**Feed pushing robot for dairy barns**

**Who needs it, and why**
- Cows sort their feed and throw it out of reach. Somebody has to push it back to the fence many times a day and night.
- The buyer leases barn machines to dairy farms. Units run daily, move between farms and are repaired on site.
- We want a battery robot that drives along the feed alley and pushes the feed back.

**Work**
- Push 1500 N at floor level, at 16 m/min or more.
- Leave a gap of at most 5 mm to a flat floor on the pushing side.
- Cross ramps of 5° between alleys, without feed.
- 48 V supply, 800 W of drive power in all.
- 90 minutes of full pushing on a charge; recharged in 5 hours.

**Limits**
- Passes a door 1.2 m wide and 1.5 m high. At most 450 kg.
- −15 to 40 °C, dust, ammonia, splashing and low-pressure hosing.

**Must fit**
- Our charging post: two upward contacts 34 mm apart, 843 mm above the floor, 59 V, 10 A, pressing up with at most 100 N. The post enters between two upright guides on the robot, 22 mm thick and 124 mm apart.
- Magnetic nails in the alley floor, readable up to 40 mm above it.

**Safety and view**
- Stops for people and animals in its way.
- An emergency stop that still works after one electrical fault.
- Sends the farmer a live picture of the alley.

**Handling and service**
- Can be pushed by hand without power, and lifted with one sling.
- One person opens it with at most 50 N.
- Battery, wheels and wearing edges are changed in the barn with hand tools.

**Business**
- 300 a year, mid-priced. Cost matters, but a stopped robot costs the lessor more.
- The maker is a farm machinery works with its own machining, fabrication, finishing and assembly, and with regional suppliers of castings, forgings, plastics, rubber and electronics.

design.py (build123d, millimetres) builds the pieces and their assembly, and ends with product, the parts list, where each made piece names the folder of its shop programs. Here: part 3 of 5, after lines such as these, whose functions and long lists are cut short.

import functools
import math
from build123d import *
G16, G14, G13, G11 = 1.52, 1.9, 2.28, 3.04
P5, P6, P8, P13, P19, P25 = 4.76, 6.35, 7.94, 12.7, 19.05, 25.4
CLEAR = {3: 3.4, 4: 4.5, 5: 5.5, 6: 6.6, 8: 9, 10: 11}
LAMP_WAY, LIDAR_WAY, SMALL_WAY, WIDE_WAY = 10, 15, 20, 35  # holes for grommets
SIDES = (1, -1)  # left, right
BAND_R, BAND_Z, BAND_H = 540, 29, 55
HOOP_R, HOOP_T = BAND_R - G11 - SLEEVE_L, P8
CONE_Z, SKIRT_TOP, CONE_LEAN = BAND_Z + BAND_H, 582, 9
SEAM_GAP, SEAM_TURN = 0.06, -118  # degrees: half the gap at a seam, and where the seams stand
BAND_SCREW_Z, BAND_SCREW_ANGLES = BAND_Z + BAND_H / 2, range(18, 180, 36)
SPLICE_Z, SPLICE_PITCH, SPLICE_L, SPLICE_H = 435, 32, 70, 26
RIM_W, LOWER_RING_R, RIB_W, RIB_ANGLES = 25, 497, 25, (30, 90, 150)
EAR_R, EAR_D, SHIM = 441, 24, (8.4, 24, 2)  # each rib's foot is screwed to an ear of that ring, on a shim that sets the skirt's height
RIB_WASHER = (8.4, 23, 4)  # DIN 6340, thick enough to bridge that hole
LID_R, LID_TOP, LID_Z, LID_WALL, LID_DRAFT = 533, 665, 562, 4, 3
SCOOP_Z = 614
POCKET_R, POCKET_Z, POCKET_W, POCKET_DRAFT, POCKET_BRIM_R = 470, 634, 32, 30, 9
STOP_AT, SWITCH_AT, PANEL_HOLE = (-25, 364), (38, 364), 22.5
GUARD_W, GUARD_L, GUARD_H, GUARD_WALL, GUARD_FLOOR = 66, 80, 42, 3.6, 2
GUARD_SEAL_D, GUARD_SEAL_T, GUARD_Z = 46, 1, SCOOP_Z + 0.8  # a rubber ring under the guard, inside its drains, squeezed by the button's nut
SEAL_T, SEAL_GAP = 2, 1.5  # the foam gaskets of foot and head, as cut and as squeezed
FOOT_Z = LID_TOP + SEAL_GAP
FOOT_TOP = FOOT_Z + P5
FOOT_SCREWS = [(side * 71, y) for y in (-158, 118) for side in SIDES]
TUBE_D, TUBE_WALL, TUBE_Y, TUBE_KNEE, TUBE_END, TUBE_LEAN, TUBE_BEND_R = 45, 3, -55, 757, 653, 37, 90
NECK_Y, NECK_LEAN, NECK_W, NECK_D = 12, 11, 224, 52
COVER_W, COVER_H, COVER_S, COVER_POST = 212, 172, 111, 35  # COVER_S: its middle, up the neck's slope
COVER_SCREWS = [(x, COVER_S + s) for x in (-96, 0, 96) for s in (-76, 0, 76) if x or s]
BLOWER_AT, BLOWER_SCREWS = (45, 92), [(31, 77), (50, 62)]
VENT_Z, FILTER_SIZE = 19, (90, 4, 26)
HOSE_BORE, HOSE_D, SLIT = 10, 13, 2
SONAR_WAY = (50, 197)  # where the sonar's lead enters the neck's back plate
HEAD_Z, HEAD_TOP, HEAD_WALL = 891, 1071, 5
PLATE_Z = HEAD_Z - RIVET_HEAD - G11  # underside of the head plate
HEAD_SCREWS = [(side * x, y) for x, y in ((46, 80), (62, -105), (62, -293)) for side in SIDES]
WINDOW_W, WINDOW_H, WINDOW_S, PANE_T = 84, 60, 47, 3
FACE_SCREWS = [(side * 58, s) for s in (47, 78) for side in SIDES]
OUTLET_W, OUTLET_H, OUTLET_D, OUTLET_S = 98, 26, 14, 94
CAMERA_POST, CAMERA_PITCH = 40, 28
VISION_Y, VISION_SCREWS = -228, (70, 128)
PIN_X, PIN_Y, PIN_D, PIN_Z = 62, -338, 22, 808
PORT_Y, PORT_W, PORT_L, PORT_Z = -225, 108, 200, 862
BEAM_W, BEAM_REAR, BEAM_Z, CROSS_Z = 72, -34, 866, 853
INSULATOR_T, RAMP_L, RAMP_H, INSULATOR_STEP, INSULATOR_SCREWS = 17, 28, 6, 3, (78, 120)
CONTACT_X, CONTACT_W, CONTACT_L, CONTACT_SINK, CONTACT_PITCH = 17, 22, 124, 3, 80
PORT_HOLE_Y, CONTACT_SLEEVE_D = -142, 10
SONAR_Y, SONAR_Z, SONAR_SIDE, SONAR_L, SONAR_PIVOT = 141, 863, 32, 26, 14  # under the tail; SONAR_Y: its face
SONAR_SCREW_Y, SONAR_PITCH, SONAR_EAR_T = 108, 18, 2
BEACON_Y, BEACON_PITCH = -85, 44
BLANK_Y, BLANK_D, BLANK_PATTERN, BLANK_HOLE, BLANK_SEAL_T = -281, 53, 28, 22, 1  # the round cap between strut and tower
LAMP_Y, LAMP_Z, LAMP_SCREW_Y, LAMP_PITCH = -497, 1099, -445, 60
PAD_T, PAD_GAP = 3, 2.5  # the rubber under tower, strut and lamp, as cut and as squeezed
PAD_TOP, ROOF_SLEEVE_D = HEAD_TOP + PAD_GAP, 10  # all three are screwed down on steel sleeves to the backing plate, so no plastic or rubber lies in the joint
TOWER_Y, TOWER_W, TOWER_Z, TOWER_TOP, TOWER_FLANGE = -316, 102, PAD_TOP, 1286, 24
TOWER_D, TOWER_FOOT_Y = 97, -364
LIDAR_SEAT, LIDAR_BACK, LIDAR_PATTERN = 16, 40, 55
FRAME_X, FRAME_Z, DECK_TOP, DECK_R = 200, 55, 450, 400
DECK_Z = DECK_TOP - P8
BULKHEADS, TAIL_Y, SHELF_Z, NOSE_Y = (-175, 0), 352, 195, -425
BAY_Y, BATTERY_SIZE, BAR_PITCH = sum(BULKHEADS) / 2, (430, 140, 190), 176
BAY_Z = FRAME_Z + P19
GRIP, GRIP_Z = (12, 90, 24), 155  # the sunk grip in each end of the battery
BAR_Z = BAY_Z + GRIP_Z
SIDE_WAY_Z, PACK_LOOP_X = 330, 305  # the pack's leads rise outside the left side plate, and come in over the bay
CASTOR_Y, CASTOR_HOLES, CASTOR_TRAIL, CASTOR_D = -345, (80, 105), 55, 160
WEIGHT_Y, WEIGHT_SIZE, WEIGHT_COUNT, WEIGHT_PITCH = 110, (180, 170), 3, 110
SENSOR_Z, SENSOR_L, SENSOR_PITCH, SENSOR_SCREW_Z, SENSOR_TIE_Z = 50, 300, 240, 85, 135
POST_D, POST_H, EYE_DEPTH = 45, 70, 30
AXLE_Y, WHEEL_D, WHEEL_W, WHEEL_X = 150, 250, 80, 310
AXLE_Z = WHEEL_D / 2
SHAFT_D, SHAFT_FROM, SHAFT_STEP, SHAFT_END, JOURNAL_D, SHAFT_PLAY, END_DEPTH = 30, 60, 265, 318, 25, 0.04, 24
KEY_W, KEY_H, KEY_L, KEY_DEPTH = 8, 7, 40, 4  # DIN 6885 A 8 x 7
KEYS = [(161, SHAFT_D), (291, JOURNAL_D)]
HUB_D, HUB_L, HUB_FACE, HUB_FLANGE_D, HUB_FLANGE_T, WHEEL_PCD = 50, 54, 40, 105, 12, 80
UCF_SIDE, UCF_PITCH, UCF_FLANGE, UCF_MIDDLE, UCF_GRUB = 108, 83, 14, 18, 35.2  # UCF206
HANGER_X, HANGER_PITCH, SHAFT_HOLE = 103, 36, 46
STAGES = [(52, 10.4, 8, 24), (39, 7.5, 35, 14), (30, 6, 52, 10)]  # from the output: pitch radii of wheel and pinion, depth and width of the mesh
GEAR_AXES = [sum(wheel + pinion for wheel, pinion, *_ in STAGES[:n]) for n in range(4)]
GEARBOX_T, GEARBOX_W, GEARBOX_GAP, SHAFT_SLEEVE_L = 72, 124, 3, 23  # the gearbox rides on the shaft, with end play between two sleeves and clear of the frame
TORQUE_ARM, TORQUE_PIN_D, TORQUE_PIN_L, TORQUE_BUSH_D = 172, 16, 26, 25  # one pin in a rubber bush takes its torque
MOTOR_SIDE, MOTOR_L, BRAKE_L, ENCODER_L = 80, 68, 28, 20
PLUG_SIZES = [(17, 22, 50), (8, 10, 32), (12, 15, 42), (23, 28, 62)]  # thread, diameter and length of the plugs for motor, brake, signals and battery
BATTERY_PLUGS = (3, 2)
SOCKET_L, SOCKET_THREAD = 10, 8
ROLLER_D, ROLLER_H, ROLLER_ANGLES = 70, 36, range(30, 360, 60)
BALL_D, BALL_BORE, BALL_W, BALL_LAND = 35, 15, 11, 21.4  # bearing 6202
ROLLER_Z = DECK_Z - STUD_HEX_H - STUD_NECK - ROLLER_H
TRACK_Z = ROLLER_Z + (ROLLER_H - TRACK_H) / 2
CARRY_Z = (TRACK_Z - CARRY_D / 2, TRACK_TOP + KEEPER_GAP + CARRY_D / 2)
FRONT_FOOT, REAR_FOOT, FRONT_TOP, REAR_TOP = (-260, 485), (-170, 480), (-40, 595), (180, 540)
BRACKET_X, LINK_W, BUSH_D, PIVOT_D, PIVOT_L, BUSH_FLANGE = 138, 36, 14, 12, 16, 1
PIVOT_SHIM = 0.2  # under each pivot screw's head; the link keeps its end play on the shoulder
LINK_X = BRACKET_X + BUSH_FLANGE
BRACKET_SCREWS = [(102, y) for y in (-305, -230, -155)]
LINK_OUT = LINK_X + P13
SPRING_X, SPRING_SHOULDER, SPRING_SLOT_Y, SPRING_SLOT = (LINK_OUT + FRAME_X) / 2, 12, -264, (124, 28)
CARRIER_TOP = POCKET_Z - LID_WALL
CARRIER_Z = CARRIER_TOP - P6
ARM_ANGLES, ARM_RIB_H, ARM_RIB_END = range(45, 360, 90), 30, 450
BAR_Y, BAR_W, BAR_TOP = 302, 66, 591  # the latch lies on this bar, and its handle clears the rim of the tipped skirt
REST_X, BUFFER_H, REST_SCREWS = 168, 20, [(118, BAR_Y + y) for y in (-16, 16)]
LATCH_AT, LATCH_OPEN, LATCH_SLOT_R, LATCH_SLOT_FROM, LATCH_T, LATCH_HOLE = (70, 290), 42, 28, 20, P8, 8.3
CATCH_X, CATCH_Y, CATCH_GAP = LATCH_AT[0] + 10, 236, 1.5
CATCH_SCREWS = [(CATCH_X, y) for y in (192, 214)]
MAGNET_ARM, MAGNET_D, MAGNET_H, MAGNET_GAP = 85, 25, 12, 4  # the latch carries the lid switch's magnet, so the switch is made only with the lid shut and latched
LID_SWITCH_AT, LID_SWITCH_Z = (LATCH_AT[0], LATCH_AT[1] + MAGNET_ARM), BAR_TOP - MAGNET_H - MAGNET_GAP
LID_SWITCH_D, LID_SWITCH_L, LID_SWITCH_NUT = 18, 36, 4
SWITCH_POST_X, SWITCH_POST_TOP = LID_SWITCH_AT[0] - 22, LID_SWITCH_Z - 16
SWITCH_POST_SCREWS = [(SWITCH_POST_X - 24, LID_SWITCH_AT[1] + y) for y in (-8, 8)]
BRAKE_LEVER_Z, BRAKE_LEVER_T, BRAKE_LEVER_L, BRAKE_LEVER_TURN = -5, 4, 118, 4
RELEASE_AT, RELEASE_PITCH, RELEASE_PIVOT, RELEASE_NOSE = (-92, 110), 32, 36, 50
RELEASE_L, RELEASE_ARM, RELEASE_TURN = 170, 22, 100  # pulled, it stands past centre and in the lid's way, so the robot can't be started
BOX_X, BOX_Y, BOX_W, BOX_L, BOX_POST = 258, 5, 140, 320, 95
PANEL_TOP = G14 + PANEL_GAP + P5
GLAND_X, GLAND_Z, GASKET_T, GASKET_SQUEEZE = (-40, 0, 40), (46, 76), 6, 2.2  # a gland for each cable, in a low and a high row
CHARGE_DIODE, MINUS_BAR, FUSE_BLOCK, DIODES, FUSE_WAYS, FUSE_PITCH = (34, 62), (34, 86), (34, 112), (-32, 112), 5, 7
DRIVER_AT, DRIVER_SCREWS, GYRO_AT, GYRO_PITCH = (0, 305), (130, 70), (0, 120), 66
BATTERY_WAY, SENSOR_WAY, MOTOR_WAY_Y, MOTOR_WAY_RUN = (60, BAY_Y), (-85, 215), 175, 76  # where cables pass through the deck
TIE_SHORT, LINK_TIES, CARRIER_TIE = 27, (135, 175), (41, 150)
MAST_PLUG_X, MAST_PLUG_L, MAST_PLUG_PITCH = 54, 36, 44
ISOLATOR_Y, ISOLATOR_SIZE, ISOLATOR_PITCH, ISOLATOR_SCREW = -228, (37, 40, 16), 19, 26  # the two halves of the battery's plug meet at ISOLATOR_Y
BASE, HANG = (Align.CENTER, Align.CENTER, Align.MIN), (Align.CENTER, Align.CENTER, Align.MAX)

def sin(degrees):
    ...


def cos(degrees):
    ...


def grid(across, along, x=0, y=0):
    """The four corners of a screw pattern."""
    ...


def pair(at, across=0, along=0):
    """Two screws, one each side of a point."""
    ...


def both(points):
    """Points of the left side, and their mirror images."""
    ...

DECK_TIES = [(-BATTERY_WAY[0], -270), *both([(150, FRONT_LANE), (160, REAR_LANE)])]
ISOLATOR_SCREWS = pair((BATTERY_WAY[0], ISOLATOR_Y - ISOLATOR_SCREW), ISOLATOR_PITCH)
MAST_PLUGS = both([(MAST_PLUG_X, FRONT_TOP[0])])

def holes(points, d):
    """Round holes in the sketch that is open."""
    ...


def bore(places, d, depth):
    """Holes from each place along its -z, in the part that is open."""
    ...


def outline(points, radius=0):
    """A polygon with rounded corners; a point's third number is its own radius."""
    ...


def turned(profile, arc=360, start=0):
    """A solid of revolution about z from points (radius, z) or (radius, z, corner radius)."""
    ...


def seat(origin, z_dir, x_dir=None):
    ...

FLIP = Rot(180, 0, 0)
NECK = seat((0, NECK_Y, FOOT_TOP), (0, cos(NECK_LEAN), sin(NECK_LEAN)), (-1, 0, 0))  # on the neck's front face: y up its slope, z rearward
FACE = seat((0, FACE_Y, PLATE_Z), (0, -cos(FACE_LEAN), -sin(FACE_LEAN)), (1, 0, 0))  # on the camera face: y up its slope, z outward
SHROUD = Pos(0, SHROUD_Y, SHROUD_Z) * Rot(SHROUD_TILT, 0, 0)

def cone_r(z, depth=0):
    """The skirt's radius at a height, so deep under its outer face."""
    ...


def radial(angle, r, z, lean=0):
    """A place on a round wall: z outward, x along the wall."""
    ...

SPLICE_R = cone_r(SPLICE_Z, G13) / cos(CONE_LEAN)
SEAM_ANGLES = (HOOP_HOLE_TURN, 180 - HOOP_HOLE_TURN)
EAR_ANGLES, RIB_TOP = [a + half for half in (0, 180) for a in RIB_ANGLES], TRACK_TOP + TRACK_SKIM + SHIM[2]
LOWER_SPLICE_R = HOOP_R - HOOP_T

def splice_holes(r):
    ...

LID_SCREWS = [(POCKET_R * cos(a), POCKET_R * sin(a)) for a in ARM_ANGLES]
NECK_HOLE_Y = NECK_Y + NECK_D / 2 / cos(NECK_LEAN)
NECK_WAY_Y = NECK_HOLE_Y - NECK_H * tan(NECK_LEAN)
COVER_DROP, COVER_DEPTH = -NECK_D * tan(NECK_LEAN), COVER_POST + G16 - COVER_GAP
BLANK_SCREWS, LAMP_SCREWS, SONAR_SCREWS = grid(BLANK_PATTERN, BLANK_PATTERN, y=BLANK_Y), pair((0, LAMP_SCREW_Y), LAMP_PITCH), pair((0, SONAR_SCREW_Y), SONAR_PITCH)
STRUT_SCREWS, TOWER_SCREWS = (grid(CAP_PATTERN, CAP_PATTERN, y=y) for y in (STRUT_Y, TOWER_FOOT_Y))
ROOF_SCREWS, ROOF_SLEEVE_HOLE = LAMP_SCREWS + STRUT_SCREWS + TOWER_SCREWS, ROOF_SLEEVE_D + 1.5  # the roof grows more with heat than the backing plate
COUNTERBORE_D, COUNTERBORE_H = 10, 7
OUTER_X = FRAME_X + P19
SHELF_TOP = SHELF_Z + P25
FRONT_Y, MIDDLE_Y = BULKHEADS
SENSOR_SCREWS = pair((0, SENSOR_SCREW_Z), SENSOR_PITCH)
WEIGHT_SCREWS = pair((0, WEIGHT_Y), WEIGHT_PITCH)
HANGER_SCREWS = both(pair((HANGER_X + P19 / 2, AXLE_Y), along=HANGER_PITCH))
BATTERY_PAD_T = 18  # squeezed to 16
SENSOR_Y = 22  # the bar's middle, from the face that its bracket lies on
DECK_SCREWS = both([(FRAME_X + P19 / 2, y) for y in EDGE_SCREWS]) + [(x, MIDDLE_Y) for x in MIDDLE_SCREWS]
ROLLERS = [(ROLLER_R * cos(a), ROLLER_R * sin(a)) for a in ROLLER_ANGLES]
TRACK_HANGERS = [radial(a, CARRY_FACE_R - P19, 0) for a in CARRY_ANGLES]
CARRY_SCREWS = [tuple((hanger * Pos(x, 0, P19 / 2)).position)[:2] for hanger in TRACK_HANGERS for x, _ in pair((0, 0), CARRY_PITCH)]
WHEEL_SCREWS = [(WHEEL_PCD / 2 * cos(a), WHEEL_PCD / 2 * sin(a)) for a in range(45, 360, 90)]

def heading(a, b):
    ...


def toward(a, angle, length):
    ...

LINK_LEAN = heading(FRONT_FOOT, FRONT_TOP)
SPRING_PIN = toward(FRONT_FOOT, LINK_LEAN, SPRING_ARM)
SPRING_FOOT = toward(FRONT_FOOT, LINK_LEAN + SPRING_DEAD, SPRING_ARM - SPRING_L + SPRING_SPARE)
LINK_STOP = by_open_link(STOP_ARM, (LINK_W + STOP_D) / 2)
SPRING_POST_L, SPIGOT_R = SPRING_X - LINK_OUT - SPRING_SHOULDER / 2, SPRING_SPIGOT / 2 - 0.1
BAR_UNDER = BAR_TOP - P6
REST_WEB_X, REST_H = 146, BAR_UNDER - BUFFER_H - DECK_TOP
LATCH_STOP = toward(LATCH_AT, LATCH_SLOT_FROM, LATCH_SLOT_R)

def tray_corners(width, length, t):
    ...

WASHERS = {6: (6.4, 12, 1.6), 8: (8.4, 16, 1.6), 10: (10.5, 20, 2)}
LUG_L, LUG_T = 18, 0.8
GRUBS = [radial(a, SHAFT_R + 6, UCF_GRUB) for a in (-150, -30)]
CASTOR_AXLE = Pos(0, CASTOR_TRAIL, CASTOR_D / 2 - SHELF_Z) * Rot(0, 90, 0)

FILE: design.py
def make_castor_fork():
    with BuildPart() as fork:
        with BuildSketch(Plane.XZ):
            with Locations((0, -18 - SHELF_Z)):
                RectangleRounded(67, 2 * SHELF_Z, 10)
                RectangleRounded(59, 2 * SHELF_Z - 8, 6, mode=Mode.SUBTRACT)
        extrude(amount=CASTOR_D, both=True)
        with BuildSketch(Plane.YZ):
            axle = CASTOR_D / 2 - SHELF_Z
            add(outline([(-43, -18), (-43, -32), (CASTOR_TRAIL - 4, axle - 24, 14), (CASTOR_TRAIL + 22, axle - 8, 14), (43, -18)]))
        extrude(amount=CASTOR_D, both=True, mode=Mode.INTERSECT)
        with Locations((0, 0, -18)):  # lower race
            Cone(43, 39.5, 7.6, align=BASE)
        bore([Pos(0, 0, 0)], 14.2, 30)
        with Locations(CASTOR_AXLE):
            Cylinder(6, 86)
            with Locations((0, 0, 37), (0, 0, -37)):
                Cylinder(10, 7)
    return fork.part


def make_castor_wheel():
    r = CASTOR_D / 2
    half = [(6.1, -29.3), (12.8, -29.3), (12.8, -8), (53, -8), (53, -18.8), (61, -18.8), (61, -20), (r, -20, 6.4)]
    return turned(half + [(p[0], -p[1], *p[2:]) for p in half[::-1]])

MOTOR_AXIS, SLEEVE_R = GEAR_AXES[-1], 21


def make_gearbox_case():
    """Its outer face lies on z = 0, round the wheel's axis, and reaches rearward along +x."""
    with BuildPart() as case:
        with BuildSketch():
            with Locations((-GEARBOX_W / 2 + 2, 0)):
                RectangleRounded(MOTOR_AXIS + GEARBOX_W / 2 + 44, GEARBOX_W, 18, align=(Align.MIN, Align.CENTER))
        extrude(amount=-GEARBOX_T)
        fillet(case.faces().sort_by(Axis.Z)[0].edges(), 3)
        bore([Pos(0, 0, -6)], 2 * STAGES[0][0] + 4, STAGES[0][3] + 2.2)  # the room for the gears
        for x, d in zip(GEAR_AXES[1:], (81, 66, 24)):
            bore([Pos(x, 0, -6)], d, GEARBOX_T - 14)
        bore([Pos(0, 0, 0)], 2 * SLEEVE_R + 0.1, GEARBOX_T)
        bore([Pos(x, 0, -2) for x in GEAR_AXES[1:3]], 10.1, GEARBOX_T - 4)
        bore([Pos(MOTOR_AXIS, 0, -50)], 14.1, GEARBOX_T - 50)
        bore([Pos(TORQUE_ARM, 0, 0)], 10, 20)
    return case.part


def gear(r, depth, width):
    """A wheel or pinion of the gearbox, drawn at its pitch circle."""
    with Locations((0, 0, -depth)):
        Cylinder(r - 0.05, width, align=HANG)


def make_gearbox_output():
    with BuildPart() as sleeve:
        Cylinder(SLEEVE_R, GEARBOX_T, align=HANG)
        gear(STAGES[0][0], 6.1, STAGES[0][3] + 2)
        Hole(SHAFT_D / 2)
        Box(SHAFT_D / 2 + 3.3, KEY_W, GEARBOX_T, align=(Align.MIN, Align.CENTER, Align.MAX), mode=Mode.SUBTRACT)
    return sleeve.part


def countershaft(n):
    with BuildPart() as shaft:
        gear(5.05, 2.1, GEARBOX_T - 4.2)
        gear(*STAGES[n][1:])
        gear(STAGES[n + 1][0], *STAGES[n + 1][2:])
    return shaft.part


def make_slow_countershaft():
    return countershaft(0)


def make_fast_countershaft():
    return countershaft(1)


MOTOR_SOCKETS = [  # of motor, brake and encoder, each in its own piece; the motor is turned so that they look up
    seat((-r - SOCKET_L, 0, z), (-1, 0, 0), (0, 1, 0)) for r, z in ((MOTOR_SIDE / 2, -22), (38, -20), (28, -9))
]


def plug_sockets(places, n):
    """Threaded sockets for the n-th size of plug, in the part that is open."""
    with Locations(*places):
        Cylinder(PLUG_SIZES[n][0] / 2, SOCKET_L + 2, align=HANG)


def make_motor_stator():
    with BuildPart() as stator:
        with BuildSketch() as section:
            Rectangle(MOTOR_SIDE, MOTOR_SIDE)
            chamfer(section.vertices(), 9)
        extrude(amount=-MOTOR_L)
        plug_sockets(MOTOR_SOCKETS[:1], 0)
        bore([Pos(0, 0, -10)], 43, MOTOR_L - 20)
        Hole(7.05)
    return stator.part


def make_motor_rotor():
    """With its pinion, the brake's disc and the encoder's ring."""
    tail = -MOTOR_L - BRAKE_L
    return turned([
        (0, tail - 12), (14, tail - 12), (14, tail - 5), (5, tail - 5), (5, -MOTOR_L - 6), (27, -MOTOR_L - 6), (27, -MOTOR_L - 0.5), (7, -MOTOR_L - 0.5),
        (7, 10.2 - MOTOR_L), (21, 10.2 - MOTOR_L), (21, -10.2), (7, -10.2), (7, 9), (STAGES[2][1] - 0.05, 9), (STAGES[2][1] - 0.05, GEARBOX_T - STAGES[2][2]), (0, GEARBOX_T - STAGES[2][2]),
    ])


BRAKE_PIVOTS = [seat((0, side * 46, BRAKE_LEVER_Z), (0, side, 0)) for side in SIDES]


def make_motor_brake():
    with BuildPart() as brake:
        add(turned([(28, 0), (38, 0), (38, -10), (36, -10), (36, -11), (38, -11), (38, -BRAKE_L), (5.5, -BRAKE_L), (5.5, -6.2), (28, -6.2)]))
        plug_sockets(MOTOR_SOCKETS[1:2], 1)
        bore(BRAKE_PIVOTS, 5.1, 14)
    return brake.part


def make_brake_lever():
    """The brake's own hand release: a yoke on two pins, whose handle stands along -x."""
    with BuildPart() as lever:
        with BuildSketch(Plane.XY.offset(BRAKE_LEVER_Z)):
            Circle(47)
            with Locations((-BRAKE_LEVER_L / 2, 0)):
                SlotCenterToCenter(BRAKE_LEVER_L, 14)
            holes([(0, 0)], 79)
            with Locations((6, 0)):
                Rectangle(50, 100, align=(Align.MIN, Align.CENTER), mode=Mode.SUBTRACT)
            holes([(-BRAKE_LEVER_L, 0)], 2)
        extrude(amount=BRAKE_LEVER_T / 2, both=True)
        with Locations(*BRAKE_PIVOTS):
            Cylinder(2.5, 13.9, align=HANG)
    return lever.part


RELEASE_AXLE = seat((0, 0, RELEASE_PIVOT), (1, 0, 0), (0, 1, 0))  # x rearward, y up


def make_release_base():
    """Two cheeks between a wall that the handle lies on and a wall that stops the cable's sheath."""
    stop = toward(toward((0, 0), 180 - RELEASE_TURN, RELEASE_ARM), 90 - RELEASE_TURN, 11)
    with BuildPart() as base:
        with BuildSketch(Plane(RELEASE_AXLE)):
            add(outline([(-38, -RELEASE_PIVOT), (RELEASE_NOSE, -RELEASE_PIVOT), (RELEASE_NOSE, 8, 3), (22, 28, 6), (2, 28, 6), (-32, -8), (-38, -8)]))
        extrude(amount=10, both=True)
        with Locations((-6.1, -32, FLANGE_T)):
            Box(12.2, RELEASE_NOSE + 26, 70, align=Align.MIN, mode=Mode.SUBTRACT)
        with BuildSketch():
            RectangleRounded(RELEASE_PITCH + 12, 40, 4)
            holes(pair((0, 0), RELEASE_PITCH), CLEAR[5])
        extrude(amount=FLANGE_T)
        with Locations(RELEASE_AXLE):
            Cylinder(4.05, 20, mode=Mode.SUBTRACT)
            with Locations(stop):
                Cylinder(3, 20)
        bore([seat((0, RELEASE_NOSE, RELEASE_PIVOT), (0, 1, 0))], 2, 6)
    return base.part


def make_release_handle():
    """It is forked round the wire, and turns on two stubs."""
    with BuildPart() as handle:
        with BuildSketch():
            with Locations((-RELEASE_L / 2, 0)):
                SlotCenterToCenter(RELEASE_L, 16)
            with Locations((0, -RELEASE_ARM / 2)):
                SlotCenterToCenter(RELEASE_ARM, 14, rotation=90)
        extrude(amount=6, both=True)
        Cylinder(4, 20)
        Box(40, 70, 4, mode=Mode.SUBTRACT)
        with Locations((0, -RELEASE_ARM)):  # the wire's nipple
            Cylinder(2.5, 6)
    return handle.part


def make_motor_encoder():
    with BuildPart() as encoder:
        add(turned([(14.5, 0), (28, 0), (28, -ENCODER_L, 3), (0, -ENCODER_L), (0, -13), (14.5, -13)]))
        plug_sockets(MOTOR_SOCKETS[2:], 2)
    return encoder.part


def spring_eye(x, way):
    with Locations((x, 0, 0)):
        Cylinder(8, 10)
        with Locations((way * 12, 0, 0)):
            Box(24, 12, 10)
        Cylinder(4.05, 10, mode=Mode.SUBTRACT)


def make_spring_tube():
    with BuildPart() as tube:
        add(turned([(0, 24), (11, 24, 3), (11, 177, 1.5), (5.1, 177), (5.1, 30), (0, 30)]), rotation=(0, 90, 0))
        spring_eye(0, 1)
    return tube.part


def make_spring_rod():
    with BuildPart() as rod:
        with Locations(Pos(-24, 0, 0) * Rot(0, 90, 0)):
            Cylinder(5, 140, align=HANG)
        spring_eye(0, -1)
    return rod.part


def make_stop_body():
    """For a panel hole of 22.3 to 22.5; z = 0 is the panel's front."""
    with BuildPart() as body:
        add(turned([(0, -20), (11, -20), (11, 0), (14.75, 0), (14.75, 11, 2), (8.1, 11), (8.1, -2), (0, -2)]))
    return body.part


def make_stop_head():
    with BuildPart() as head:
        add(turned([(0, 3), (8, 3), (8, 20), (20, 20, 2), (20, 35, 4), (0, 38)]))
        with Locations((0, 0, 20)):
            with PolarLocations(21, 12):  # finger flutes
                Cylinder(2.4, 11, align=BASE, mode=Mode.SUBTRACT)
        for r in (6, 10, 14):  # rings in its top
            with Locations((0, 0, 38 - 3 * r / 20)):
                Torus(r, 0.6, mode=Mode.SUBTRACT)
    return head.part


def make_contact_block():
    """It screws up against the panel's back at z = 0."""
    with BuildPart() as block:
        Cylinder(14.5, 8, align=HANG)
        with Locations((0, 0, -8)):
            Box(30, 38, 33, align=HANG)
        bore([Pos(0, 0, 0)], 22, 18)
        bore([Pos(x, y, -38) for x, y in grid(14, 26)], 6, 3)
    return block.part


SWITCH_DEPTH = 35


def make_main_switch():
    return turned([(0, -SWITCH_DEPTH), (9, -SWITCH_DEPTH), (9, -20), (11, -20), (11, 0), (12.5, 0), (12.5, 1), (11, 2.5), (8.5, 2.5), (8.5, 2), (8, 2), (8, 2.5), (0, 2.5)])


def make_lid_switch():
    """Its face lies on z = 0."""
    return turned([(0, -LID_SWITCH_L), (LID_SWITCH_D / 2, -LID_SWITCH_L), (LID_SWITCH_D / 2, 0, 1), (0, 0)])


def make_latch_magnet():
    r, hole = MAGNET_D / 2, CLEAR[4] / 2
    return turned([(hole, 0), (r, 0), (r, MAGNET_H, 1), (4, MAGNET_H), (4, MAGNET_H - 4), (hole, MAGNET_H - 4)])


BATTERY_SOCKETS = [seat((BATTERY_SIZE[0] / 2 + SOCKET_L, y, 60), (1, 0, 0), (0, 1, 0)) for y in (25, -25)]  # for power and for the BMS, on the end that comes out first


def make_battery():
    with BuildPart() as pack:
        Box(*BATTERY_SIZE, align=BASE)
        fillet(pack.edges().filter_by(Axis.X), 6)
        for place, n in zip(BATTERY_SOCKETS, BATTERY_PLUGS):
            plug_sockets([place], n)
        with Locations(*[(side * (BATTERY_SIZE[0] - GRIP[0]) / 2, 0, GRIP_Z) for side in SIDES]):
            Box(*GRIP, mode=Mode.SUBTRACT)
    return pack.part


def make_magnetic_sensor():
    with BuildPart() as bar:
        Box(SENSOR_L, 26, 18, align=HANG)
        chamfer(bar.faces().sort_by(Axis.Z)[0].edges(), 2)
        bore([Pos(*p, 0) for p in pair((0, 0), SENSOR_L - 24)], CLEAR[5], 18)
        with Locations(Pos(0, 13, -9) * Rot(-90, 0, 0)):
            Cylinder(6, 10, align=BASE)
    return bar.part


FLANGE_T = 3  # the mounting flange of each bought case


def flanged_case(size, foot, screws, d, fins=0):
    """A sealed case on a flange with screw holes; fins run along y."""
    with BuildPart() as case:
        with BuildSketch():
            RectangleRounded(*foot, 4)
            holes(screws, CLEAR[d])
        extrude(amount=FLANGE_T)
        with BuildSketch():
            RectangleRounded(*size[:2], 4)
        extrude(amount=size[2])
        if fins:
            with Locations((0, 0, size[2])):
                with GridLocations((size[0] - 10) / fins, 0, fins, 1):
                    Box(4, size[1], 7, align=HANG, mode=Mode.SUBTRACT)
    return case.part


DRIVER_SIZE = (112, 96, 58)
DRIVER_SOCKETS = [  # motor, brake and encoder of each side, in two rows with a finger's room between the plugs
    [seat((side * x, -DRIVER_SIZE[1] / 2 - SOCKET_L, z), (0, -1, 0), (1, 0, 0)) for side in SIDES] for x, z in ((38, 36), (12, 44), (14, 20))
]
DRIVER_PLUG_Z, DRIVER_SIDE_Y = 29, -18  # supply and bus at the ends


def make_motor_driver():
    with BuildPart() as driver:
        add(flanged_case(DRIVER_SIZE, (DRIVER_SCREWS[0] + 14, DRIVER_SIZE[1]), grid(*DRIVER_SCREWS), 5, 11))
        for n, places in enumerate(DRIVER_SOCKETS):
            plug_sockets(places, n)
        with Locations(*[seat((side * DRIVER_SIZE[0] / 2, DRIVER_SIDE_Y, DRIVER_PLUG_Z), (side, 0, 0)) for side in SIDES]):
            Cylinder(6.5, 6, align=BASE)
    return driver.part


def make_gyroscope():
    with BuildPart() as gyro:
        add(flanged_case((54, 54, 26), (GYRO_PITCH + 12, 54), pair((0, 0), GYRO_PITCH), 4))
        with Locations(Pos(0, -27, 15) * Rot(90, 0, 0)):
            Cylinder(6, 8, align=BASE)
    return gyro.part


STUD_TOP = 54


def make_contactor():
    with BuildPart() as contactor:
        with BuildSketch():
            SlotOverall(64, 20)
            holes(pair((0, 0), 52), CLEAR[4])
        extrude(amount=FLANGE_T)
        Cylinder(19.5, STUD_TOP - 10, align=BASE)
        with Locations(*pair((0, 0), 20)):
            Cylinder(4.5, STUD_TOP, align=BASE)
        Box(2, 30, STUD_TOP + 2, align=BASE)
    return contactor.part


def make_fuse_holder():
    with BuildPart() as holder:
        add(flanged_case((22, 54, 14), (22, 76), pair((0, 0), along=66), 4))
        with Locations(*pair((0, 0), along=40)):
            Cylinder(4.5, 24, align=BASE)
        Box(12, 24, 22, align=BASE)
    return holder.part


def make_converter():
    return flanged_case((72, 72, 32), (96, 72), pair((0, 0), 84), 4, 7)


def make_minus_bar():
    with BuildPart() as bar:
        add(flanged_case((38, 18, 12), (58, 18), pair((0, 0), 48), 4))
        with GridLocations(12, 0, 3, 1):
            Cylinder(4, 22, align=BASE)
    return bar.part


def make_fuse_block():
    with BuildPart() as block:
        add(flanged_case((38, 18, 14), (58, 18), pair((0, 0), 48), 4))
        with GridLocations(FUSE_PITCH, 0, FUSE_WAYS, 1):
            Box(4, 13, 22, align=BASE)
    return block.part


def diode_module(studs):
    with BuildPart() as module:
        add(flanged_case((38, 18, 16), (58, 18), pair((0, 0), 48), 4))
        with GridLocations(24 / (studs - 1), 0, studs, 1):
            Cylinder(3.5, 22, align=BASE)
    return module.part


VISION_SIZE, VISION_PLUG_Z = (88, 114, 44), 26


def make_vision_box():
    with BuildPart() as box:
        add(flanged_case(VISION_SIZE, (VISION_SIZE[0], VISION_SCREWS[1] + 12), grid(*VISION_SCREWS), 4, 8))
        with Locations(*[seat((x, end * VISION_SIZE[1] / 2, VISION_PLUG_Z), (0, end, 0)) for end in SIDES for x in (-24, -8, 8, 24)]):
            Cylinder(5.5, 6, align=BASE)
    return box.part


def make_camera():
    """Its back lies on z = 0."""
    with BuildPart() as camera:
        with BuildSketch():
            RectangleRounded(38, 38, 3)
        extrude(amount=22)
        add(turned([(0, 22), (7, 22), (7, 28), (9, 28), (9, 34), (6, 34), (0, 35)]))
        bore([Pos(*p, 0) * FLIP for p in grid(CAMERA_PITCH, CAMERA_PITCH)], 3, 8)
    return camera.part


BLOWER_HOLES = [(BLOWER_AT[0] - x, s - BLOWER_AT[1]) for x, s in BLOWER_SCREWS]


def make_blower():
    with BuildPart() as blower:
        with BuildSketch():
            Circle(38)
            with Locations((28, 22)):
                Rectangle(20, 44)
            with Locations(*BLOWER_HOLES):
                Circle(5)
        extrude(amount=30)
        with Locations(Pos(28, 44, 15) * Rot(-90, 0, 0)):
            Cylinder(HOSE_BORE / 2, 12, align=BASE)
        add(turned([(12, 30), (24, 30), (24, 18), (12, 18)]), mode=Mode.SUBTRACT)  # the intake
        bore([Pos(*p, 0) * FLIP for p in BLOWER_HOLES], 4, 10)
    return blower.part


def make_beacon_base():
    with BuildPart() as base:
        add(turned([(0, 0), (36, 0), (36, 3), (29, 17), (0, 17)]))
        with PolarLocations(35, 24):  # the sounder's slots
            with Locations((0, 0, 4)):
                Box(9, 3, 10, align=BASE, mode=Mode.SUBTRACT)
        bore([Pos(*p, 0) * FLIP for p in pair((0, 0), along=BEACON_PITCH)], 4, 10)
        bore([FLIP], 20, 3)
        add(Pos(0, 0, 17) * make_beacon_lens(), mode=Mode.SUBTRACT)
    return base.part


def make_beacon_lens():
    return turned([(0, -4), (28, -4), (28, -2), (27, -2), (27, 28, 25), (0, 28)])


SONAR = seat((0, SONAR_Y, SONAR_Z), (0, 1, 0), (-1, 0, 0))  # on its face: y up, z rearward
SONAR_PIVOTS = [seat((side * SONAR_SIDE / 2, 0, -SONAR_PIVOT), (side, 0, 0)) for side in SIDES]


def make_sonar():
    with BuildPart() as sonar:
        with BuildSketch():
            RectangleRounded(SONAR_SIDE, SONAR_SIDE, 2)
        extrude(amount=-SONAR_L)
        add(turned([(0, 0), (13, 0), (11, -2), (0, -2)]), mode=Mode.SUBTRACT)  # the transducer
        bore(SONAR_PIVOTS, 4, 8)
    return sonar.part


def make_sonar_bracket():
    """It hangs from z = 0, between its two screws."""
    x, t, pivot = SONAR_SIDE / 2, SONAR_EAR_T, (SONAR_Y - SONAR_PIVOT - SONAR_SCREW_Y, SONAR_Z - PLATE_Z)
    with BuildPart() as bracket:
        with BuildSketch(Plane.YZ):
            add(outline([(-6, 0), (-6, -t), (pivot[0] - 5, pivot[1] - 5, 4), (pivot[0] + 5, pivot[1] - 5, 4), (pivot[0] + 5, 0)]))
        extrude(amount=x + t, both=True)
        with Locations((0, 0, -t)):
            Box(2 * x, 100, 60, align=HANG, mode=Mode.SUBTRACT)
        bore([Pos(*p, 0) for p in pair((0, 0), SONAR_PITCH)], CLEAR[4], t)
        bore([seat((side * (x + t), *pivot), (side, 0, 0)) for side in SIDES], CLEAR[4], t)
    return bracket.part


LAMP_SIZE = (96, 42, 30)
LAMP = Pos(0, LAMP_Y + 8, LAMP_Z) * Rot(90, 0, 0)  # on the housing's front, z forward
LAMP_EAR_X, LAMP_EAR_T, LAMP_PIVOT = (LAMP_SIZE[0] - 12) / 2, 2, 15
LAMP_PIVOTS = [seat((side * LAMP_EAR_X, 0, -LAMP_PIVOT), (side, 0, 0)) for side in SIDES]


def make_lamp_housing():
    w, h, d = LAMP_SIZE
    with BuildPart() as housing:
        with BuildSketch():
            RectangleRounded(w, h, 7)
        extrude(amount=-8)
        with BuildSketch(Plane.XY.offset(-8)):
            RectangleRounded(2 * LAMP_EAR_X, h - 8, 5)
        extrude(amount=16 - d)
        with Locations((0, 0, -8)):
            with GridLocations(8, 0, 11, 1):  # cooling fins
                Box(2.4, h - 4, d - 8, align=HANG)
        bore(LAMP_PIVOTS, 5, 9)
        add(make_lamp_lens(), mode=Mode.SUBTRACT)
    return housing.part


def make_lamp_lens():
    w, h, _ = LAMP_SIZE
    with BuildPart() as lens:
        with BuildSketch():
            RectangleRounded(w, h, 7)
        extrude(amount=8)
        fillet(lens.faces().sort_by(Axis.Z)[-1].edges(), 3)
        with Locations((0, 0, 8)):
            with GridLocations(0, 16, 1, 2):
                Box(w - 16, 13, 2, mode=Mode.SUBTRACT)
        with Locations((0, 0, 7)):  # upright flutes in both strips
            with GridLocations(4, 16, 19, 2):
                Cylinder(0.9, 13, rotation=(90, 0, 0))
        for inset, z in ((12, 0), (8, -2)):  # its rim
            with Locations((0, 0, z)):
                Box(w - inset, h - inset, 2, align=HANG)
    return lens.part


def make_lamp_bracket():
    """Its origin lies between its two screws."""
    x, pivot = LAMP_EAR_X, (LAMP_Y + 8 + LAMP_PIVOT - LAMP_SCREW_Y, LAMP_Z - PAD_TOP)
    with BuildPart() as bracket:
        with BuildSketch(Plane.YZ):
            add(outline([(10, 0), (10, 3), (-4, 3), (pivot[0] + 5, pivot[1] + 8, 5), (pivot[0] - 6, pivot[1] + 8, 5), (pivot[0] - 6, 3), (-36, 3), (-36, 0)]))
        extrude(amount=x + LAMP_EAR_T, both=True)
        with Locations((0, 0, 3)):
            Box(2 * x, 100, 60, align=BASE, mode=Mode.SUBTRACT)
        bore([Pos(*p, 3) for p in pair((0, 0), LAMP_PITCH)], CLEAR[6], 3)
        bore([Pos(0, 0, 3)], LAMP_WAY, 3)
        bore([seat((side * (x + LAMP_EAR_T), *pivot), (side, 0, 0)) for side in SIDES], CLEAR[5], LAMP_EAR_T)
    return bracket.part


LIDAR_SOCKET = seat((0, 40, 24), (0, 1, 0), (-1, 0, 0))  # M12


def make_lidar_base():
    with BuildPart() as base:
        with BuildSketch():
            RectangleRounded(65, 65, 5)
            holes(grid(LIDAR_PATTERN, LIDAR_PATTERN), CLEAR[3])
        extrude(amount=6)
        add(turned([(0, 6), (32, 6), (32, 38, 2), (0, 38)]))
        with Locations((0, 0, 38)):  # cooling ribs
            with PolarLocations(32, 40, 4.5):
                Box(4, 2.4, 16, align=HANG, mode=Mode.SUBTRACT)
        with Locations(LIDAR_SOCKET):
            Cylinder(6, 10, align=HANG)
    return base.part


def make_lidar_dome():
    return turned([(0, 0), (26, 0), (24, 21, 17), (0, 21)])


# ---------------------------------------------------------------- where each copy stands: left before right


def level(points, z):
    return [Pos(*p, z) for p in points]


def under(points, z):
    """Places that look down."""
    return [Pos(*p, z) * FLIP for p in points]


def within(frames, places):
    return [frame * place for frame in frames for place in places]


def upright(x, y=0, z=0, angle=0):
    """A plate that stands along the robot."""
    return seat((x, y, z), (1, 0, 0), (0, cos(angle), sin(angle)))


def across(y, z=0):
    """A plate that stands across the robot."""
    return seat((0, y, z), (0, -1, 0), (1, 0, 0))


def outward(x, y, z):
    """A place on each side that looks outward."""
    return [seat((side * x, y, z), (side, 0, 0), (0, 1, 0)) for side in SIDES]


def opposed(x, y, z):
    return [Pos(x, y, z), Pos(-x, y, z) * Rot(0, 0, 180)]


def on_axle(x, behind=0):
    return outward(x, AXLE_Y + behind, AXLE_Z)


def on_motor(x):
    """Each motor is turned so that its sockets look up."""
    return [place * Rot(0, 0, -90 * side) for side, place in zip(SIDES, on_axle(x, MOTOR_AXIS))]


def key_places(x, d):
    return within(on_axle(x), [seat((d / 2 - KEY_DEPTH, 0, 0), (1, 0, 0), (0, 0, 1))])


def spring_places(at):
    return [upright(side * SPRING_X, *at, heading(SPRING_PIN, SPRING_FOOT)) for side in SIDES]


GEARBOX_X, ROOF_Z, COVER_Z = FRAME_X - GEARBOX_GAP, HEAD_TOP - HEAD_WALL, PANEL_TOP + BOX_POST + G14
MOTOR_X, ROOF_SLEEVE_L = GEARBOX_X - GEARBOX_T, PAD_TOP - ROOF_Z
ROOF_HEADS = level(LAMP_SCREWS, PAD_TOP + FLANGE_T) + level(STRUT_SCREWS, PAD_TOP + G11)
STATORS, BRAKES, ENCODERS = (on_motor(MOTOR_X - depth) for depth in (0, MOTOR_L, MOTOR_L + BRAKE_L))
DRIVER, RELEASE, BATTERY = Pos(*DRIVER_AT, DECK_TOP), Pos(*RELEASE_AT, DECK_TOP), Pos(0, BAY_Y, BAY_Z)
DRIVE_PLUGS = [within(parts, [socket_at]) + within([DRIVER], row) for parts, socket_at, row in zip((STATORS, BRAKES, ENCODERS), MOTOR_SOCKETS, DRIVER_SOCKETS)]  # at both motors, then at the driver
SENSORS = level([(0, MIDDLE_Y + P19 / 2), (0, TAIL_Y + P19)], SENSOR_Z)
CASTOR = Pos(0, CASTOR_Y, SHELF_Z)
BEARINGS = [seat((side * x, AXLE_Y, AXLE_Z), (side * way, 0, 0), (0, -side * way, 0)) for side in SIDES for x, way in ((HANGER_X, -1), (OUTER_X, 1))]
BALLS = within(level(ROLLERS, ROLLER_Z), [Pos(0, 0, z) for z in (0, ROLLER_H - BALL_W)])
HALVES = [Rot(0, 0, SEAM_TURN + a) for a in (0, 180)]
EARS = within(HALVES, [Rot(0, 0, a) * Pos(EAR_R, 0, RIB_TOP) for a in RIB_ANGLES])
TRACK_WHEELS = within(TRACK_HANGERS, [Pos(0, z, P19) for z in CARRY_Z])
UPPER_SPLICES, LOWER_SPLICES = (within(HALVES, [place]) for place in (radial(0, cone_r(SPLICE_Z, G13), SPLICE_Z, CONE_LEAN), radial(0, LOWER_SPLICE_R, BAND_SCREW_Z)))
PIVOTS = (FRONT_FOOT, FRONT_TOP, REAR_FOOT, REAR_TOP)
SPRING_ENDS = outward(LINK_OUT, *SPRING_PIN) + within(outward(FRAME_X, *SPRING_FOOT), [FLIP])
COVER = NECK * Pos(0, COVER_DROP, NECK_D)
BLOWER = NECK * Pos(-BLOWER_AT[0], BLOWER_AT[1], G14)
PORT = Pos(0, PORT_Y, PORT_Z) * FLIP
CONTACT_STUDS, CONTACT_WASHER, DISC_T = grid(2 * CONTACT_X, CONTACT_PITCH, y=PORT_Y), (5.3, 15, 1.2), 1.2
LUG_Z = PORT_Z + CONTACT_WASHER[2] + 4.7
NECK_COVER = COVER * Pos(0, COVER_S, COVER_POST + G16) * FLIP
LUGS = [Pos(*p, LUG_Z) * Rot(0, 0, heading(p, (4 * side, PORT_HOLE_Y))) for side, p in zip(SIDES, CONTACT_STUDS)]
CAMERA = FACE * Pos(0, 0, -G11 - CAMERA_POST)
LIDAR = SHROUD * Pos(0, LIDAR_BACK, LIDAR_SEAT)
BOXES = level(both([(BOX_X, BOX_Y)]), DECK_TOP)
WAYS = {
    (side, end, n, row): seat((side * (BOX_X + x), BOX_Y + end * BOX_L / 2, DECK_TOP + z), (0, end, 0))
    for side in SIDES for end in SIDES for n, x in enumerate(GLAND_X) for row, z in enumerate(GLAND_Z)
}

PLACES = {
    # Frame
    "Side plate": [upright(x) for x in (FRAME_X, -OUTER_X)],
    "Front bulkhead": [across(FRONT_Y + P19 / 2)],
    "Middle bulkhead": [across(MIDDLE_Y + P19 / 2)],
    "Tail plate": [across(TAIL_Y + P19)],
    "Battery floor": [Pos(0, BAY_Y, FRAME_Z)],
    "Drive shelf": [Pos(0, 0, SHELF_Z)],
    "Castor plate": [Pos(0, 0, SHELF_Z)],
    "Counterweight": [Pos(0, WEIGHT_Y, SHELF_TOP + n * P25) for n in range(WEIGHT_COUNT)],
    "Weight screw": level(WEIGHT_SCREWS, SHELF_TOP + WEIGHT_COUNT * P25),
    "Sensor bracket": SENSORS,
    "Sensor bracket screw": within(SENSORS, [seat((x, G11, z - SENSOR_Z), (0, 1, 0)) for x, z in SENSOR_SCREWS]),
    "Magnetic sensor": within(SENSORS, [Pos(0, SENSOR_Y, 0)]),
    "Sensor screw": within(SENSORS, under(pair((0, SENSOR_Y), SENSOR_L - 24), -18)),
    "Sensor nut": within(SENSORS, level(pair((0, SENSOR_Y), SENSOR_L - 24), G11)),
    "Sensor tie": within(SENSORS, [seat((0, 0, SENSOR_TIE_Z - SENSOR_Z), (0, 1, 0), (0, 0, 1))]),
    "Battery": [BATTERY],
    "Battery bar": outward(OUTER_X, BAY_Y, BAR_Z),
    "Battery pad": outward(OUTER_X - BATTERY_PAD_T, BAY_Y, BAR_Z),
    "Battery bar screw": within(outward(OUTER_X, BAY_Y, BAR_Z), level(pair((0, 0), BAR_PITCH), P5)),
    "Pack plug": [BATTERY * BATTERY_SOCKETS[0]],
    "BMS plug": [BATTERY * BATTERY_SOCKETS[1]],
    "Side grommet": outward(OUTER_X, BAY_Y, SIDE_WAY_Z)[:1],
    "Deck": [Pos(0, 0, DECK_Z)],
    "Deck screw": level(DECK_SCREWS, DECK_TOP),
    "Deck grommet": level([BATTERY_WAY, SENSOR_WAY], DECK_TOP),
    "Oval grommet": [Pos(0, MOTOR_WAY_Y, DECK_TOP)],
    "Deck tie": [Pos(x, y, DECK_TOP) * Rot(0, 0, 90 * (abs(x) == BATTERY_WAY[0])) for x, y in DECK_TIES],
    "Battery socket": [Pos(BATTERY_WAY[0], ISOLATOR_Y, DECK_TOP)],
    "Battery plug": [Pos(BATTERY_WAY[0], ISOLATOR_Y, DECK_TOP) * Rot(0, 0, 180)],
    "Battery socket screw": level(ISOLATOR_SCREWS, DECK_TOP + ISOLATOR_SIZE[2]),
    "Hoist post": [Pos(0, 0, DECK_TOP)],
    "Hoisting eye": [Pos(0, 0, DECK_TOP + POST_H)],
    "Release base": [RELEASE],
    "Release handle": [RELEASE * RELEASE_AXLE],
    "Release screw": level(pair(RELEASE_AT, RELEASE_PITCH), DECK_TOP + FLANGE_T),
    # Castor
    "Castor top": [CASTOR],
    "Castor fork": [CASTOR],
    "Castor wheel": [CASTOR * CASTOR_AXLE],
    "Castor screw": under(grid(*CASTOR_HOLES, y=CASTOR_Y), SHELF_Z - 4),
    # Drives
    "Gearbox case": on_axle(GEARBOX_X),
    "Gearbox output": on_axle(GEARBOX_X),
    "Slow countershaft": on_axle(GEARBOX_X, GEAR_AXES[1]),
    "Fast countershaft": on_axle(GEARBOX_X, GEAR_AXES[2]),
    "Motor rotor": on_axle(MOTOR_X, MOTOR_AXIS),
    "Motor stator": STATORS,
    "Motor brake": BRAKES,
    "Brake lever": BRAKES,
    "Motor encoder": ENCODERS,
    "Motor plug": DRIVE_PLUGS[0],
    "Brake plug": DRIVE_PLUGS[1],
    "Encoder plug": DRIVE_PLUGS[2],
    "Torque bush": on_axle(OUTER_X, TORQUE_ARM),
    "Torque pin": on_axle(GEARBOX_X, TORQUE_ARM),
    "Torque washer": on_axle(GEARBOX_X + TORQUE_PIN_L, TORQUE_ARM),
    "Torque screw": on_axle(GEARBOX_X + TORQUE_PIN_L + 2.5, TORQUE_ARM),
    "Bearing hanger": [upright(x, AXLE_Y, AXLE_Z) for x in (HANGER_X, -HANGER_X - P19)],
    "Hanger screw": level(HANGER_SCREWS, SHELF_TOP),
    "Bearing housing": BEARINGS,
    "Bearing ring": BEARINGS,
    "Bearing grub screw": within(BEARINGS, GRUBS),
    "Bearing screw": within(BEARINGS, level(grid(UCF_PITCH, UCF_PITCH), UCF_FLANGE)),
    "Drive shaft": on_axle(SHAFT_FROM),
    "Shaft sleeve": within(on_axle(GEARBOX_X), [Pos(0, 0, z) for z in (-GEARBOX_T - SHAFT_SLEEVE_L, 0)]),
    "Gearbox key": key_places(*KEYS[0]),
    "Hub key": key_places(*KEYS[1]),
    "Wheel hub": on_axle(SHAFT_STEP),
    "End washer": on_axle(SHAFT_STEP + HUB_L),
    "Locking washer": on_axle(SHAFT_STEP + HUB_L + P5),
    "End screw": on_axle(SHAFT_STEP + HUB_L + P5 + 2),
    "Wheel disc": on_axle(SHAFT_STEP + HUB_FACE),
    "Wheel barrel": on_axle(WHEEL_X),
    "Tyre": on_axle(WHEEL_X),

    "Wheel washer": within(on_axle(SHAFT_STEP + HUB_FACE), level(WHEEL_SCREWS, P8)),
    "Wheel screw": within(on_axle(SHAFT_STEP + HUB_FACE), level(WHEEL_SCREWS, P8 + 2)),
    # Skirt and its rollers
    "Roller stud": level(ROLLERS, DECK_Z),
    "Stud washer": level(ROLLERS, DECK_TOP),
    "Stud screw": level(ROLLERS, DECK_TOP + WASHERS[10][2]),
    "Skirt roller": level(ROLLERS, ROLLER_Z),
    "Roller bearing inner": BALLS,
    "Roller bearing outer": BALLS,
    "Bearing spacer": level(ROLLERS, ROLLER_Z + BALL_W),
    "Circlip": level(ROLLERS, ROLLER_Z - 1.05),
    "Track hanger": TRACK_HANGERS,
    "Track hanger screw": level(CARRY_SCREWS, DECK_TOP),
    "Track wheel stud": TRACK_WHEELS,
    "Track wheel": TRACK_WHEELS,
    "Skirt track": [Pos(0, 0, TRACK_Z) * HALVES[0]],
    "Upper splice": UPPER_SPLICES,
    "Skirt panel": HALVES,
    "Skirt hoop": HALVES,
    "Skirt rim": within(HALVES, [Pos(0, 0, SKIRT_TOP - G11)]),
    "Lower ring": within(HALVES, [Pos(0, 0, CONE_Z - G11)]),
    "Skirt rib": within(HALVES, [Rot(0, 0, a) * Rot(90, 0, 0) for a in RIB_ANGLES]),
    "Rib foot": EARS,
    "Skirt shim": within(EARS, [Pos(0, 0, -SHIM[2])]),
    "Rib washer": within(EARS, [Pos(0, 0, P6)]),
    "Rib screw": within(EARS, [Pos(0, 0, P6 + RIB_WASHER[2])]),
    "Wear strip": HALVES,
    "Band sleeve": within(HALVES, [radial(a, HOOP_R, BAND_SCREW_Z) for a in (*BAND_SCREW_ANGLES, *SEAM_ANGLES)]),
    "Band": HALVES,
    "Lower splice": LOWER_SPLICES,
    "Upper splice screw": within(UPPER_SPLICES, [hole * Pos(0, 0, G13) for hole in splice_holes(SPLICE_R)]),
    "Lower splice screw": within(LOWER_SPLICES, [hole * Pos(0, 0, BAND_R - LOWER_SPLICE_R) for hole in splice_holes(LOWER_SPLICE_R)]),
    "Band screw": within(HALVES, [radial(a, BAND_R, BAND_SCREW_Z) for a in BAND_SCREW_ANGLES]),
    # Lid linkage
    "Left link bracket": [Pos(BRACKET_X, 0, DECK_TOP)],
    "Right link bracket": [Pos(-BRACKET_X, 0, DECK_TOP)],
    "Bracket screw": level(both(BRACKET_SCREWS), DECK_TOP + P8),
    "Rest post": opposed(REST_WEB_X, BAR_Y, DECK_TOP),
    "Catch post": [Pos(CATCH_X, CATCH_Y, DECK_TOP) * Rot(0, 0, 90)],
    "Post washer": level(both(REST_SCREWS) + CATCH_SCREWS, DECK_TOP + P5),
    "Post screw": level(both(REST_SCREWS) + CATCH_SCREWS, DECK_TOP + P5 + WASHERS[8][2]),
    "Rubber buffer": level(both([(REST_X, BAR_Y)]), DECK_TOP + REST_H),
    "Buffer nut": under(both([(REST_X, BAR_Y)]), DECK_TOP + REST_H - P5),
    "Switch post": [Pos(SWITCH_POST_X, LID_SWITCH_AT[1], DECK_TOP)],
    "Switch post screw": level(SWITCH_POST_SCREWS, DECK_TOP + G11),
    "Lid switch": [Pos(*LID_SWITCH_AT, LID_SWITCH_Z)],
    "Lid switch nut": [Pos(*LID_SWITCH_AT, SWITCH_POST_TOP), *under([LID_SWITCH_AT], SWITCH_POST_TOP - G11)],
    "Link stop": outward(BRACKET_X, *LINK_STOP),
    "Stop buffer": outward(BRACKET_X, *LINK_STOP),
    "Front link": [upright(x, *FRONT_FOOT, LINK_LEAN) for x in (LINK_X, -LINK_OUT)],
    "Rear link": [upright(x, *REAR_FOOT, heading(REAR_FOOT, REAR_TOP)) for x in (LINK_X, -LINK_OUT)],
    "Pivot bush": [place for at in PIVOTS for link in outward(LINK_X, *at) for place in (link * FLIP, link * Pos(0, 0, P13))],
    "Link tie": [seat((side * LINK_X, *toward(FRONT_FOOT, LINK_LEAN, at)), (-side, 0, 0), (0, cos(LINK_LEAN), sin(LINK_LEAN))) for side in SIDES for at in LINK_TIES],
    "Pivot shim": [place for at in PIVOTS for place in outward(BRACKET_X + PIVOT_L - PIVOT_SHIM, *at)],
    "Pivot screw": [place for at in PIVOTS for place in outward(BRACKET_X, *at)],
    "Pivot nut": [place * FLIP for at in (*PIVOTS, LINK_STOP) for place in outward(BRACKET_X - P8, *at)],
    "Gas spring tube": spring_places(SPRING_PIN),
    "Gas spring rod": spring_places(SPRING_FOOT),
    "Spring post": SPRING_ENDS,
    "Spring screw": within(SPRING_ENDS, [Pos(0, 0, SPRING_POST_L)]),
    "Carrier plate": [Pos(0, 0, CARRIER_Z)],
    "Carrier cheek": [upright(x) for x in (BRACKET_X - P8, -BRACKET_X)],
    "Carrier rib": [Pos(0, 0, CARRIER_Z) * Rot(0, 0, a) * Rot(90, 0, 0) for a in ARM_ANGLES],
    "Carrier bar": [Pos(0, 0, BAR_UNDER)],
    "Mast post": level(FOOT_SCREWS, CARRIER_TOP),
    "Latch lever": [Pos(*LATCH_AT, BAR_TOP)],
    "Latch washer": [Pos(*LATCH_AT, BAR_TOP + LATCH_T)],
    "Latch screw": [Pos(*LATCH_AT, BAR_TOP + LATCH_T + 0.6)],
    "Latch nut": under([LATCH_AT], BAR_UNDER),
    "Latch stop": [Pos(*LATCH_STOP, BAR_TOP)],
    "Latch magnet": under([LID_SWITCH_AT], BAR_TOP),
    "Magnet screw": under([LID_SWITCH_AT], BAR_TOP - MAGNET_H + 4),
    "Carrier tie": [place * Rot(0, 0, 90) for place in under(both([CARRIER_TIE]), CARRIER_Z)],
    "Mast plug": under(MAST_PLUGS, CARRIER_Z),
    "Mast plug screw": under([p for at in MAST_PLUGS for p in pair(at, along=MAST_PLUG_PITCH)], CARRIER_Z - FLANGE_T),
    # Lid
    "Lid": [Location()],
    "Lid sleeve": level(LID_SCREWS, CARRIER_TOP),
    "Lid washer": level(LID_SCREWS, POCKET_Z),
    "Lid screw": level(LID_SCREWS, POCKET_Z + WASHERS[6][2]),
    "Guard seal": [Pos(*STOP_AT, GUARD_Z - GUARD_SEAL_T)],
    "Stop guard": [Pos(*STOP_AT, GUARD_Z)],
    "Stop body": [Pos(*STOP_AT, GUARD_Z + GUARD_FLOOR)],
    "Stop head": [Pos(*STOP_AT, GUARD_Z + GUARD_FLOOR)],
    "Main switch": [Pos(*SWITCH_AT, SCOOP_Z)],
    "Switch nut": under([SWITCH_AT], SCOOP_Z - LID_WALL),
    "Contact block": [Pos(*STOP_AT, SCOOP_Z - LID_WALL)],
    # Mast and neck
    "Foot plate": [Pos(0, 0, FOOT_Z)],
    "Foot gasket": [Pos(0, 0, FOOT_Z - SEAL_T)],
    "Foot screw": level(FOOT_SCREWS, FOOT_TOP),
    "Foot grommet": under([(0, NECK_HOLE_Y)], FOOT_Z),
    "Mast tube": [Pos(0, TUBE_Y, PLATE_Z)],
    "Gusset": [upright(0, 0, FOOT_TOP)],
    "Left neck side": [Pos(0, NECK_Y, FOOT_TOP)],
    "Right neck side": [Pos(0, NECK_Y, FOOT_TOP)],
    "Neck front": [NECK],
    "Neck back": [NECK * Pos(0, 0, NECK_D - P5)],
    "Neck standoff": within([COVER], level(COVER_SCREWS, 0)),
    "Neck gasket": [COVER * Pos(0, COVER_S, 0)],
    "Neck cover": [NECK_COVER],
    "Neck corner seal": within([NECK_COVER], tray_corners(COVER_W, COVER_H, G16)),
    "Filter mat": [NECK_COVER * Pos(0, (COVER_H - FILTER_SIZE[1]) / 2 - G16, VENT_Z)],
    "Neck cover screw": within([COVER], level(COVER_SCREWS, COVER_POST + G16)),
    "Sonar grommet": [NECK * Pos(*SONAR_WAY, NECK_D)],
    "Blower": [BLOWER],
    "Blower screw": within([BLOWER], under(BLOWER_HOLES, -G14)),
    # Head
    "Head plate": [Pos(0, 0, PLATE_Z)],
    "Vision nut": under(grid(*VISION_SCREWS, y=VISION_Y), PLATE_Z),
    "Head grommet": level([(0, PORT_HOLE_Y), (0, TUBE_Y)], PLATE_Z + G11),
    "Neck grommet": [Pos(0, NECK_WAY_Y, PLATE_Z + G11)],
    "Beam": [Pos(0, BEAM_REAR, BEAM_Z)],
    "Port housing": [Pos(0, PORT_Y, PORT_Z)],
    "Insulator nut": level(grid(*INSULATOR_SCREWS, y=PORT_Y), PORT_Z + G11),
    "Cross plate": [across(PIN_Y, CROSS_Z)],
    "Guide pin": level(pair((0, PIN_Y), 2 * PIN_X), PIN_Z),
    "Insulator": [PORT],
    "Insulator screw": within([PORT], level(grid(*INSULATOR_SCREWS), INSULATOR_T - COUNTERBORE_H)),
    "Contact strip": within([PORT], level(pair((0, 0), 2 * CONTACT_X), INSULATOR_T - CONTACT_SINK)),
    "Contact screw": within([PORT], level(grid(2 * CONTACT_X, CONTACT_PITCH), INSULATOR_T - CONTACT_SINK + P5)),
    "Contact sleeve": level(CONTACT_STUDS, PORT_Z + CONTACT_SINK - INSULATOR_T),
    "Contact washer": level(CONTACT_STUDS, PORT_Z),
    "Contact nut": level(CONTACT_STUDS, PORT_Z + CONTACT_WASHER[2]),
    "Ring terminal": LUGS,
    "Contact spring washer": level(CONTACT_STUDS[:2], LUG_Z + LUG_T),
    "Contact lock nut": level(CONTACT_STUDS[:2], LUG_Z + LUG_T + DISC_T) + level(CONTACT_STUDS[2:], LUG_Z),
    "Window": [FACE * Pos(0, WINDOW_S, -G11 - PANE_T)],
    "Air outlet": [FACE * Pos(0, OUTLET_S, 0)],
    "Camera standoff": within([CAMERA], level(FACE_SCREWS, 0)),
    "Face screw": within([FACE], level(FACE_SCREWS, 0)),
    "Camera carrier": [CAMERA * Pos(0, 0, -G13)],
    "Carrier screw": within([CAMERA], under(FACE_SCREWS, -G13)),
    "Camera": [CAMERA * Pos(0, WINDOW_S, 0)],
    "Camera screw": within([CAMERA], under(grid(CAMERA_PITCH, CAMERA_PITCH, y=WINDOW_S), -G13)),
    "Vision box": [Pos(0, VISION_Y, PLATE_Z + G11)],
    "Vision box screw": level(grid(*VISION_SCREWS, y=VISION_Y), PLATE_Z + G11 + FLANGE_T),
    "Sonar bracket": [Pos(0, SONAR_SCREW_Y, PLATE_Z)],
    "Sonar": [SONAR],
    "Sonar screw": within([SONAR], [pivot * Pos(0, 0, SONAR_EAR_T) for pivot in SONAR_PIVOTS]),
    "Sonar bracket screw": under(SONAR_SCREWS, PLATE_Z - SONAR_EAR_T),
    "Head gasket": [Pos(0, 0, PLATE_Z + G11)],
    "Face gasket": [FACE * Pos(0, 0, -G11 - SEAL_T)],
    "Head casing": [Location()],
    "Rivet nut": under(HEAD_SCREWS, HEAD_Z),
    "Head screw": under(HEAD_SCREWS, PLATE_Z),
    # On the head
    "Backing plate": [Pos(0, 0, ROOF_Z - G11)],
    "Roof sleeve": level(ROOF_SCREWS, ROOF_Z),
    "Beacon lens": [Pos(0, BEACON_Y, HEAD_TOP + 17)],
    "Beacon base": [Pos(0, BEACON_Y, HEAD_TOP)],
    "Beacon screw": under(pair((0, BEACON_Y), along=BEACON_PITCH), ROOF_Z),
    "Beacon grommet": under([(0, BEACON_Y)], ROOF_Z),
    "Roof cap seal": [Pos(0, BLANK_Y, HEAD_TOP)],
    "Roof cap": [Pos(0, BLANK_Y, HEAD_TOP + BLANK_SEAL_T)],
    "Roof cap screw": level(BLANK_SCREWS, HEAD_TOP + BLANK_SEAL_T + G14),
    "Roof cap nut": under(BLANK_SCREWS, ROOF_Z - G11),
    "Lamp pad": [Pos(0, LAMP_SCREW_Y, PAD_TOP - PAD_T)],
    "Lamp bracket": [Pos(0, LAMP_SCREW_Y, PAD_TOP)],
    "Lamp lens": [LAMP],
    "Lamp housing": [LAMP],
    "Lamp screw": within([LAMP], [pivot * Pos(0, 0, LAMP_EAR_T) for pivot in LAMP_PIVOTS]),
    "Lamp grommet": [Pos(0, LAMP_SCREW_Y, PAD_TOP + FLANGE_T)],
    "Tower pad": [Pos(0, TOWER_FOOT_Y, PAD_TOP - PAD_T)],
    "Tower": [Pos(0, TOWER_Y, TOWER_Z)],
    "Tower foot": [Pos(0, TOWER_FOOT_Y, TOWER_Z)],
    "Tower nut": level(TOWER_SCREWS, TOWER_Z + G11),
    "Tower top": [Pos(0, TOWER_Y, TOWER_TOP)],
    "Lidar shroud": [SHROUD],
    "Lidar seat": [LIDAR * Pos(0, 0, -P5)],
    "Tower screw": under(TOWER_SCREWS, ROOF_Z - G11),
    "Lidar grommet": under([(0, TOWER_FOOT_Y)], ROOF_Z - G11),
    "Lidar base": [LIDAR],
    "Lidar dome": [LIDAR * Pos(0, 0, 38)],
    "Lidar screw": within([LIDAR], level(grid(LIDAR_PATTERN, LIDAR_PATTERN), 6)),
    "Lidar plug": [LIDAR * LIDAR_SOCKET],
